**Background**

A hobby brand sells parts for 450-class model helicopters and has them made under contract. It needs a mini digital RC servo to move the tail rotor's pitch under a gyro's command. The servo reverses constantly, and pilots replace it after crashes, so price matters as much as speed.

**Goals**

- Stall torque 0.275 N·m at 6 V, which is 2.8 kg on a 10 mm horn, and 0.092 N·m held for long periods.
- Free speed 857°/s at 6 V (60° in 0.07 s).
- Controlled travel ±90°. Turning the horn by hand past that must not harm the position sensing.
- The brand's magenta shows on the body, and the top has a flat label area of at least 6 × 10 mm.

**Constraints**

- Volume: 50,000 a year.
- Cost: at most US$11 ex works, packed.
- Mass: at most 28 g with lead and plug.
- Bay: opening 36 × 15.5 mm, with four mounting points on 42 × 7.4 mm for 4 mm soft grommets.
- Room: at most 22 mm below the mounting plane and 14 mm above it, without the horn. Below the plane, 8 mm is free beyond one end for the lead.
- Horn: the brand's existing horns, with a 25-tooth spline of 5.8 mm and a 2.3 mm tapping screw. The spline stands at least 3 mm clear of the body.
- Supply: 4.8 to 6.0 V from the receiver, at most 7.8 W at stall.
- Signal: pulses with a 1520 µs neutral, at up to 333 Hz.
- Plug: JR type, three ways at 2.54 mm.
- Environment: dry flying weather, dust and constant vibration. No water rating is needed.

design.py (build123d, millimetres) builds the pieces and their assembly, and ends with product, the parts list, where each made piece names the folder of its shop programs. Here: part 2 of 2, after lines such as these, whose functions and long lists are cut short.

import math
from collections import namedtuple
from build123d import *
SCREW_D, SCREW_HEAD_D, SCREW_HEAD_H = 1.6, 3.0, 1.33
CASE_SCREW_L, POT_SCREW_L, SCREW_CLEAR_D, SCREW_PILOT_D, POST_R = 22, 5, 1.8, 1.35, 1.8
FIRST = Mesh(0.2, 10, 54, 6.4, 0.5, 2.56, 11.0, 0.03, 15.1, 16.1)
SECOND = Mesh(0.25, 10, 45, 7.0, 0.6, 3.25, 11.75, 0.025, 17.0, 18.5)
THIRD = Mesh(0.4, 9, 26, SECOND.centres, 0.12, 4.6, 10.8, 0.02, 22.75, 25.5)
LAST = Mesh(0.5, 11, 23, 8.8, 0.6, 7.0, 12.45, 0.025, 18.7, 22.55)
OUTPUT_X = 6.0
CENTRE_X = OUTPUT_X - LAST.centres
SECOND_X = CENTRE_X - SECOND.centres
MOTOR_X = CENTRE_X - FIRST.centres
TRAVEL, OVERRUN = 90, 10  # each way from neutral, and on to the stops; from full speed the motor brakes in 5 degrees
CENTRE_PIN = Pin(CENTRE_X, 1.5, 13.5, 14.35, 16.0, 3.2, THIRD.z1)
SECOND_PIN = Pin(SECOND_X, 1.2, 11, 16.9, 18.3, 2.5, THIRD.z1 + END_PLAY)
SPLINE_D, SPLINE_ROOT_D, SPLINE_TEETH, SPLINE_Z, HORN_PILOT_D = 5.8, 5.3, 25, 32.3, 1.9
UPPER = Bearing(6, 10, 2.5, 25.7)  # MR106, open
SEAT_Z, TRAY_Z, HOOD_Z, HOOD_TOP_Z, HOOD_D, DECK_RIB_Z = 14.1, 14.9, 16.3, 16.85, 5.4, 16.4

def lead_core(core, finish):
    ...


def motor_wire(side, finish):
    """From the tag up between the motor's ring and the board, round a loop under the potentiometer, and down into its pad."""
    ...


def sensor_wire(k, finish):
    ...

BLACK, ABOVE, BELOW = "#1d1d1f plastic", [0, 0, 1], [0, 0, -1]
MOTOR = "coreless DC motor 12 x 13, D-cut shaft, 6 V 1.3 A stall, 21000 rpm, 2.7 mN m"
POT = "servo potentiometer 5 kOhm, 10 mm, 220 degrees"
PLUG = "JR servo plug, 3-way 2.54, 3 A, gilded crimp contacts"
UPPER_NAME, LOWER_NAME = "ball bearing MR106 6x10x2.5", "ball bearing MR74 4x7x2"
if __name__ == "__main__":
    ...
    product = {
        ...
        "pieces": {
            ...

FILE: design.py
            "Potentiometer screw": {"bought": f"TAPPING {SCREW_D}x{POT_SCREW_L}"},
            "Centre pin": {"bought": f"hardened and ground dowel pin {CENTRE_PIN.d}x{CENTRE_PIN.length}", "material": "bearing steel 100Cr6", "finish": "steel", "grams": 0.19},
            "Second pin": {"bought": f"hardened and ground dowel pin {SECOND_PIN.d}x{SECOND_PIN.length}", "material": "bearing steel 100Cr6", "finish": "steel", "grams": 0.1},
            "Motor": {"bought": MOTOR, "material": "steel", "finish": "nickel", "grams": 6.6},
            "Motor rotor": {"bought": MOTOR, "material": "steel", "finish": "copper", "grams": 1.3},
            "Upper bearing inner ring": {"bought": UPPER_NAME, "material": "bearing steel 100Cr6", "finish": "steel", "grams": 0.2},
            "Upper bearing outer ring": {"bought": UPPER_NAME, "material": "bearing steel 100Cr6", "finish": "steel", "grams": 0.36},
            "Lower bearing inner ring": {"bought": LOWER_NAME, "material": "bearing steel 100Cr6", "finish": "steel", "grams": 0.08},
            "Lower bearing outer ring": {"bought": LOWER_NAME, "material": "bearing steel 100Cr6", "finish": "steel", "grams": 0.15},
            "Potentiometer": {"bought": POT, "material": "plastic", "finish": "#24508f plastic", "grams": 0.6},
            "Potentiometer shaft": {"bought": POT, "material": "brass", "finish": "brass", "grams": 0.4},
            "Plug housing": {"bought": PLUG, "material": "plastic", "finish": "#2a292e plastic", "grams": 0.2},
            "Plug contact": {"bought": PLUG, "material": "phosphor bronze", "finish": "gold", "grams": 0.06},
        },
        "bodies": {
            "case": ["Bottom cover-1"],
            "output": ["Output gear-1", "Drive coupling-1", "Upper bearing inner ring-1", "Lower bearing outer ring-1", "Potentiometer shaft-1"],
            "third gear": ["Third gear-1"],
            "second gear": ["Second gear-1"],
            "first gear": ["First wheel-1", "First pinion-1"],
            "rotor": ["Motor rotor-1", "Motor pinion-1"],
        },
        "joins": [
            ["Motor pinion-1", "Motor rotor-1", "glue"],
            ["First wheel-1", "First pinion-1", "overmould"],
            ["Motor-1", "Middle case-1", "glue"],  # a heat-conducting adhesive: the middle case is the motor's heat sink
            ["Insulating pad-1", "Bottom cover-1", "glue"],  # by its two self-adhesive faces
            ["Insulating pad-1", "Control board-1", "glue"],
            *[[pin, seat, "press"] for pin in ("Centre pin-1", "Second pin-1") for seat in ("Gear deck-1", "Top cover-1")],
            # Push fits on crush ribs
            ["Gear deck-1", "Middle case-1", "press"],
            ["Gear deck-1", "Top cover-1", "press"],
            ["Upper bearing outer ring-1", "Top cover-1", "press"],
            ["Lower bearing outer ring-1", "Output gear-1", "press"],
            # The socket slips along the flats at about 10 N, so the bearings take a hard push or pull on the horn
            ["Drive coupling-1", "Output gear-1", "press"],
            ["Drive coupling-1", "Potentiometer shaft-1", "press"],
        ],
        "joints": [
            {"name": "output", "type": "hinge", "on": "case", "moves": "output", "at": [OUTPUT_X, 0, UPPER.z], "axis": ABOVE, "range": [-TRAVEL, TRAVEL]},
            {"name": "third gear", "type": "hinge", "on": "case", "moves": "third gear", "at": [CENTRE_X, 0, THIRD.z0], "axis": ABOVE},
            {"name": "second gear", "type": "hinge", "on": "case", "moves": "second gear", "at": [SECOND_X, 0, LAST.z1], "axis": ABOVE},
            {"name": "first gear", "type": "hinge", "on": "case", "moves": "first gear", "at": [CENTRE_X, 0, SECOND.z0], "axis": ABOVE},
            {"name": "rotor", "type": "hinge", "on": "case", "moves": "rotor", "at": [MOTOR_X, 0, SEAT_Z], "axis": ABOVE},
        ],
        # The range is the controller's; the stops lie beyond it, and guard the potentiometer's 220 degrees when the horn is turned by hand
        "stops": [{"joint": "output", "at": side * (TRAVEL + OVERRUN), "between": ["Output gear-1", "Top cover-1"]} for side in (-1, 1)],
        # Teeth and pins run in grease, which is left out
        "couples": [
            {"follows": "third gear", "drive": "output", "ratio": -LAST.wheel / LAST.pinion, "between": ["Third gear-1", "Output gear-1"]},
            {"follows": "second gear", "drive": "third gear", "ratio": -THIRD.wheel / THIRD.pinion, "between": ["Second gear-1", "Third gear-1"]},
            {"follows": "first gear", "drive": "second gear", "ratio": -SECOND.wheel / SECOND.pinion, "between": ["First pinion-1", "Second gear-1"]},
            {"follows": "rotor", "drive": "first gear", "ratio": -FIRST.wheel / FIRST.pinion, "between": ["Motor pinion-1", "First wheel-1"]},
        ],
        # 2.7 mN m x 146.8 x 70 % gives the 0.275 N m at stall, a third of it for long; 21000 rpm / 146.8 = 60 degrees in 0.07 s
        "drives": [{"joint": "output", "by": ["Motor-1", "Motor rotor-1"], "rated": 0.092, "peak": 0.275, "speed": 857, "brake": False}],
        # The load is the pull at stall on a horn of 10, across the axis; with no horn fitted it stands at the spline
        "tools": [{"on": "Output gear-1", "at": [OUTPUT_X, 0, SPLINE_Z], "payload_kg": 2.8}],
        # Supply: 4.8 to 6 V from the receiver, 1.3 A at stall, by the red and brown cores (26 AWG) to J1; it feeds the bridge and regulator U2.
        # Logic: 3.3 V from U2, under 10 mA, for controller U1, the gate drive and the potentiometer.
        # Command: pulses of 1520 us at neutral, to 333 Hz, by the orange core through R1 to U1.
        # Motor: MOSFET bridge Q1 to Q4 (5 A parts or more; the low sides are rated from 3 V at the gate), by the red and blue wires. Angle: the potentiometer's wiper to U1's converter, by three thin wires.
        # Stall: shunt R7 in the bridge's return gives U1 the motor current; after 1 s of stall U1 holds it to 0.6 A, the rated torque's; that is 1.7 W, which the case sheds.
        # There is no brake and no stop button: pulling the plug cuts the drive.
        # U1's program (position loop and current limit) is loaded and trimmed at TP1 while the base lies open; it is not part of this design
        # The lead is one ribbon, drawn as its three cores; wires end at their pads, though they are soldered through them
        "cables": [
            lead_core(-1, "#e08a2e plastic"), lead_core(0, "#d9302c plastic"), lead_core(1, "#70403c plastic"),
            motor_wire(1, "red plastic"), motor_wire(-1, "blue plastic"),
            sensor_wire(0, "red plastic"), sensor_wire(1, "white plastic"), sensor_wire(2, "black plastic"),
        ],
        "order": [
            {"put": ["Gear deck-1"]},
            {"put": ["Centre pin-1", "Second pin-1"], "from": ABOVE, "travel": 5},  # pressed while an anvil can still back deck and hood
            {"put": ["Potentiometer-1", "Potentiometer shaft-1"], "from": BELOW, "travel": 14},  # with its three wires on
            {"put": ["Potentiometer screw-1"], "from": BELOW, "travel": 8},
            {"put": ["Middle case-1"], "from": BELOW, "travel": 8},
            {"group": "motor", "steps": [
                {"put": ["Motor-1", "Motor rotor-1"]},
                {"put": ["Motor pinion-1"], "from": ABOVE, "travel": 4}]},
            {"put": ["@motor"], "from": BELOW, "travel": 16},  # with its two wires on; the deck centres its nose
            {"group": "first gear", "steps": [  # the wheel is moulded round the pinion
                {"put": ["First pinion-1"]},
                {"put": ["First wheel-1"], "in_place": "poured"}]},
            {"put": ["@first gear"], "from": ABOVE, "travel": 14},
            {"put": ["Second gear-1"], "from": ABOVE, "travel": 12},
            {"group": "output", "steps": [
                {"put": ["Output gear-1"]},
                {"put": ["Drive coupling-1"], "from": BELOW, "travel": 8},
                {"put": ["Lower bearing inner ring-1", "Lower bearing outer ring-1"], "from": BELOW, "travel": 4}]},
            {"put": ["@output"], "from": ABOVE, "travel": 10},  # lug toward the lead, potentiometer at mid-travel and backed by an anvil
            {"put": ["Third gear-1"], "from": ABOVE, "travel": 15},
            {"group": "cover", "steps": [  # the bearing is pressed in by its outer ring, and then slips over the journal
                {"put": ["Top cover-1"]},
                {"put": ["Upper bearing inner ring-1", "Upper bearing outer ring-1"], "from": BELOW, "travel": 13}]},
            {"put": ["@cover"], "from": ABOVE, "travel": 18},
            {"group": "base", "steps": [
                {"put": ["Bottom cover-1"]},
                {"put": ["Insulating pad-1"], "from": ABOVE, "travel": 6},
                {"put": ["Control board-1", "Strain relief-1"], "from": ABOVE, "travel": 6}]},  # with the lead soldered on
            {"put": ["@base"], "from": BELOW, "travel": 30},  # the five wires are soldered to the open base first, and fold into the middle case
            {"put": [f"Case screw-{k}" for k in range(1, 5)], "from": BELOW, "travel": 45},
            # The contacts are crimped on the lead and then clicked into the housing, not put on as one
            {"put": ["Plug housing-1", "Plug contact-1", "Plug contact-2", "Plug contact-3"], "from": ABOVE, "travel": 15},
        ],
        "show": [
            {"move": {"output": 60}, "seconds": 1},
            {"move": {"output": -60}, "seconds": 1.5},
            {"move": {"output": 20}, "seconds": 0.5},
            {"move": {"output": -20}, "seconds": 0.5},
            {"move": {"output": 85}, "seconds": 1.3},
            {"move": {"output": 0}, "seconds": 1.2},
        ],
        "spec": {
            "grams": 25,
            "volts": 6,
            "watts": 7.8,
            "loads": [{"joint": "output", "newton_metres": 0.275},
                      {"on": "Output gear-1", "newtons": 27.5, "way": [0, 1, 0], "at": [OUTPUT_X, 0, SPLINE_Z]}],  # the pushrod at stall, on a horn of 10
            "work": [{"drive": "rotor", "by": "motor", "out": "output", "travel": 2 * TRAVEL, "newtons": 275, "rated": 2.7}],
        },
    }
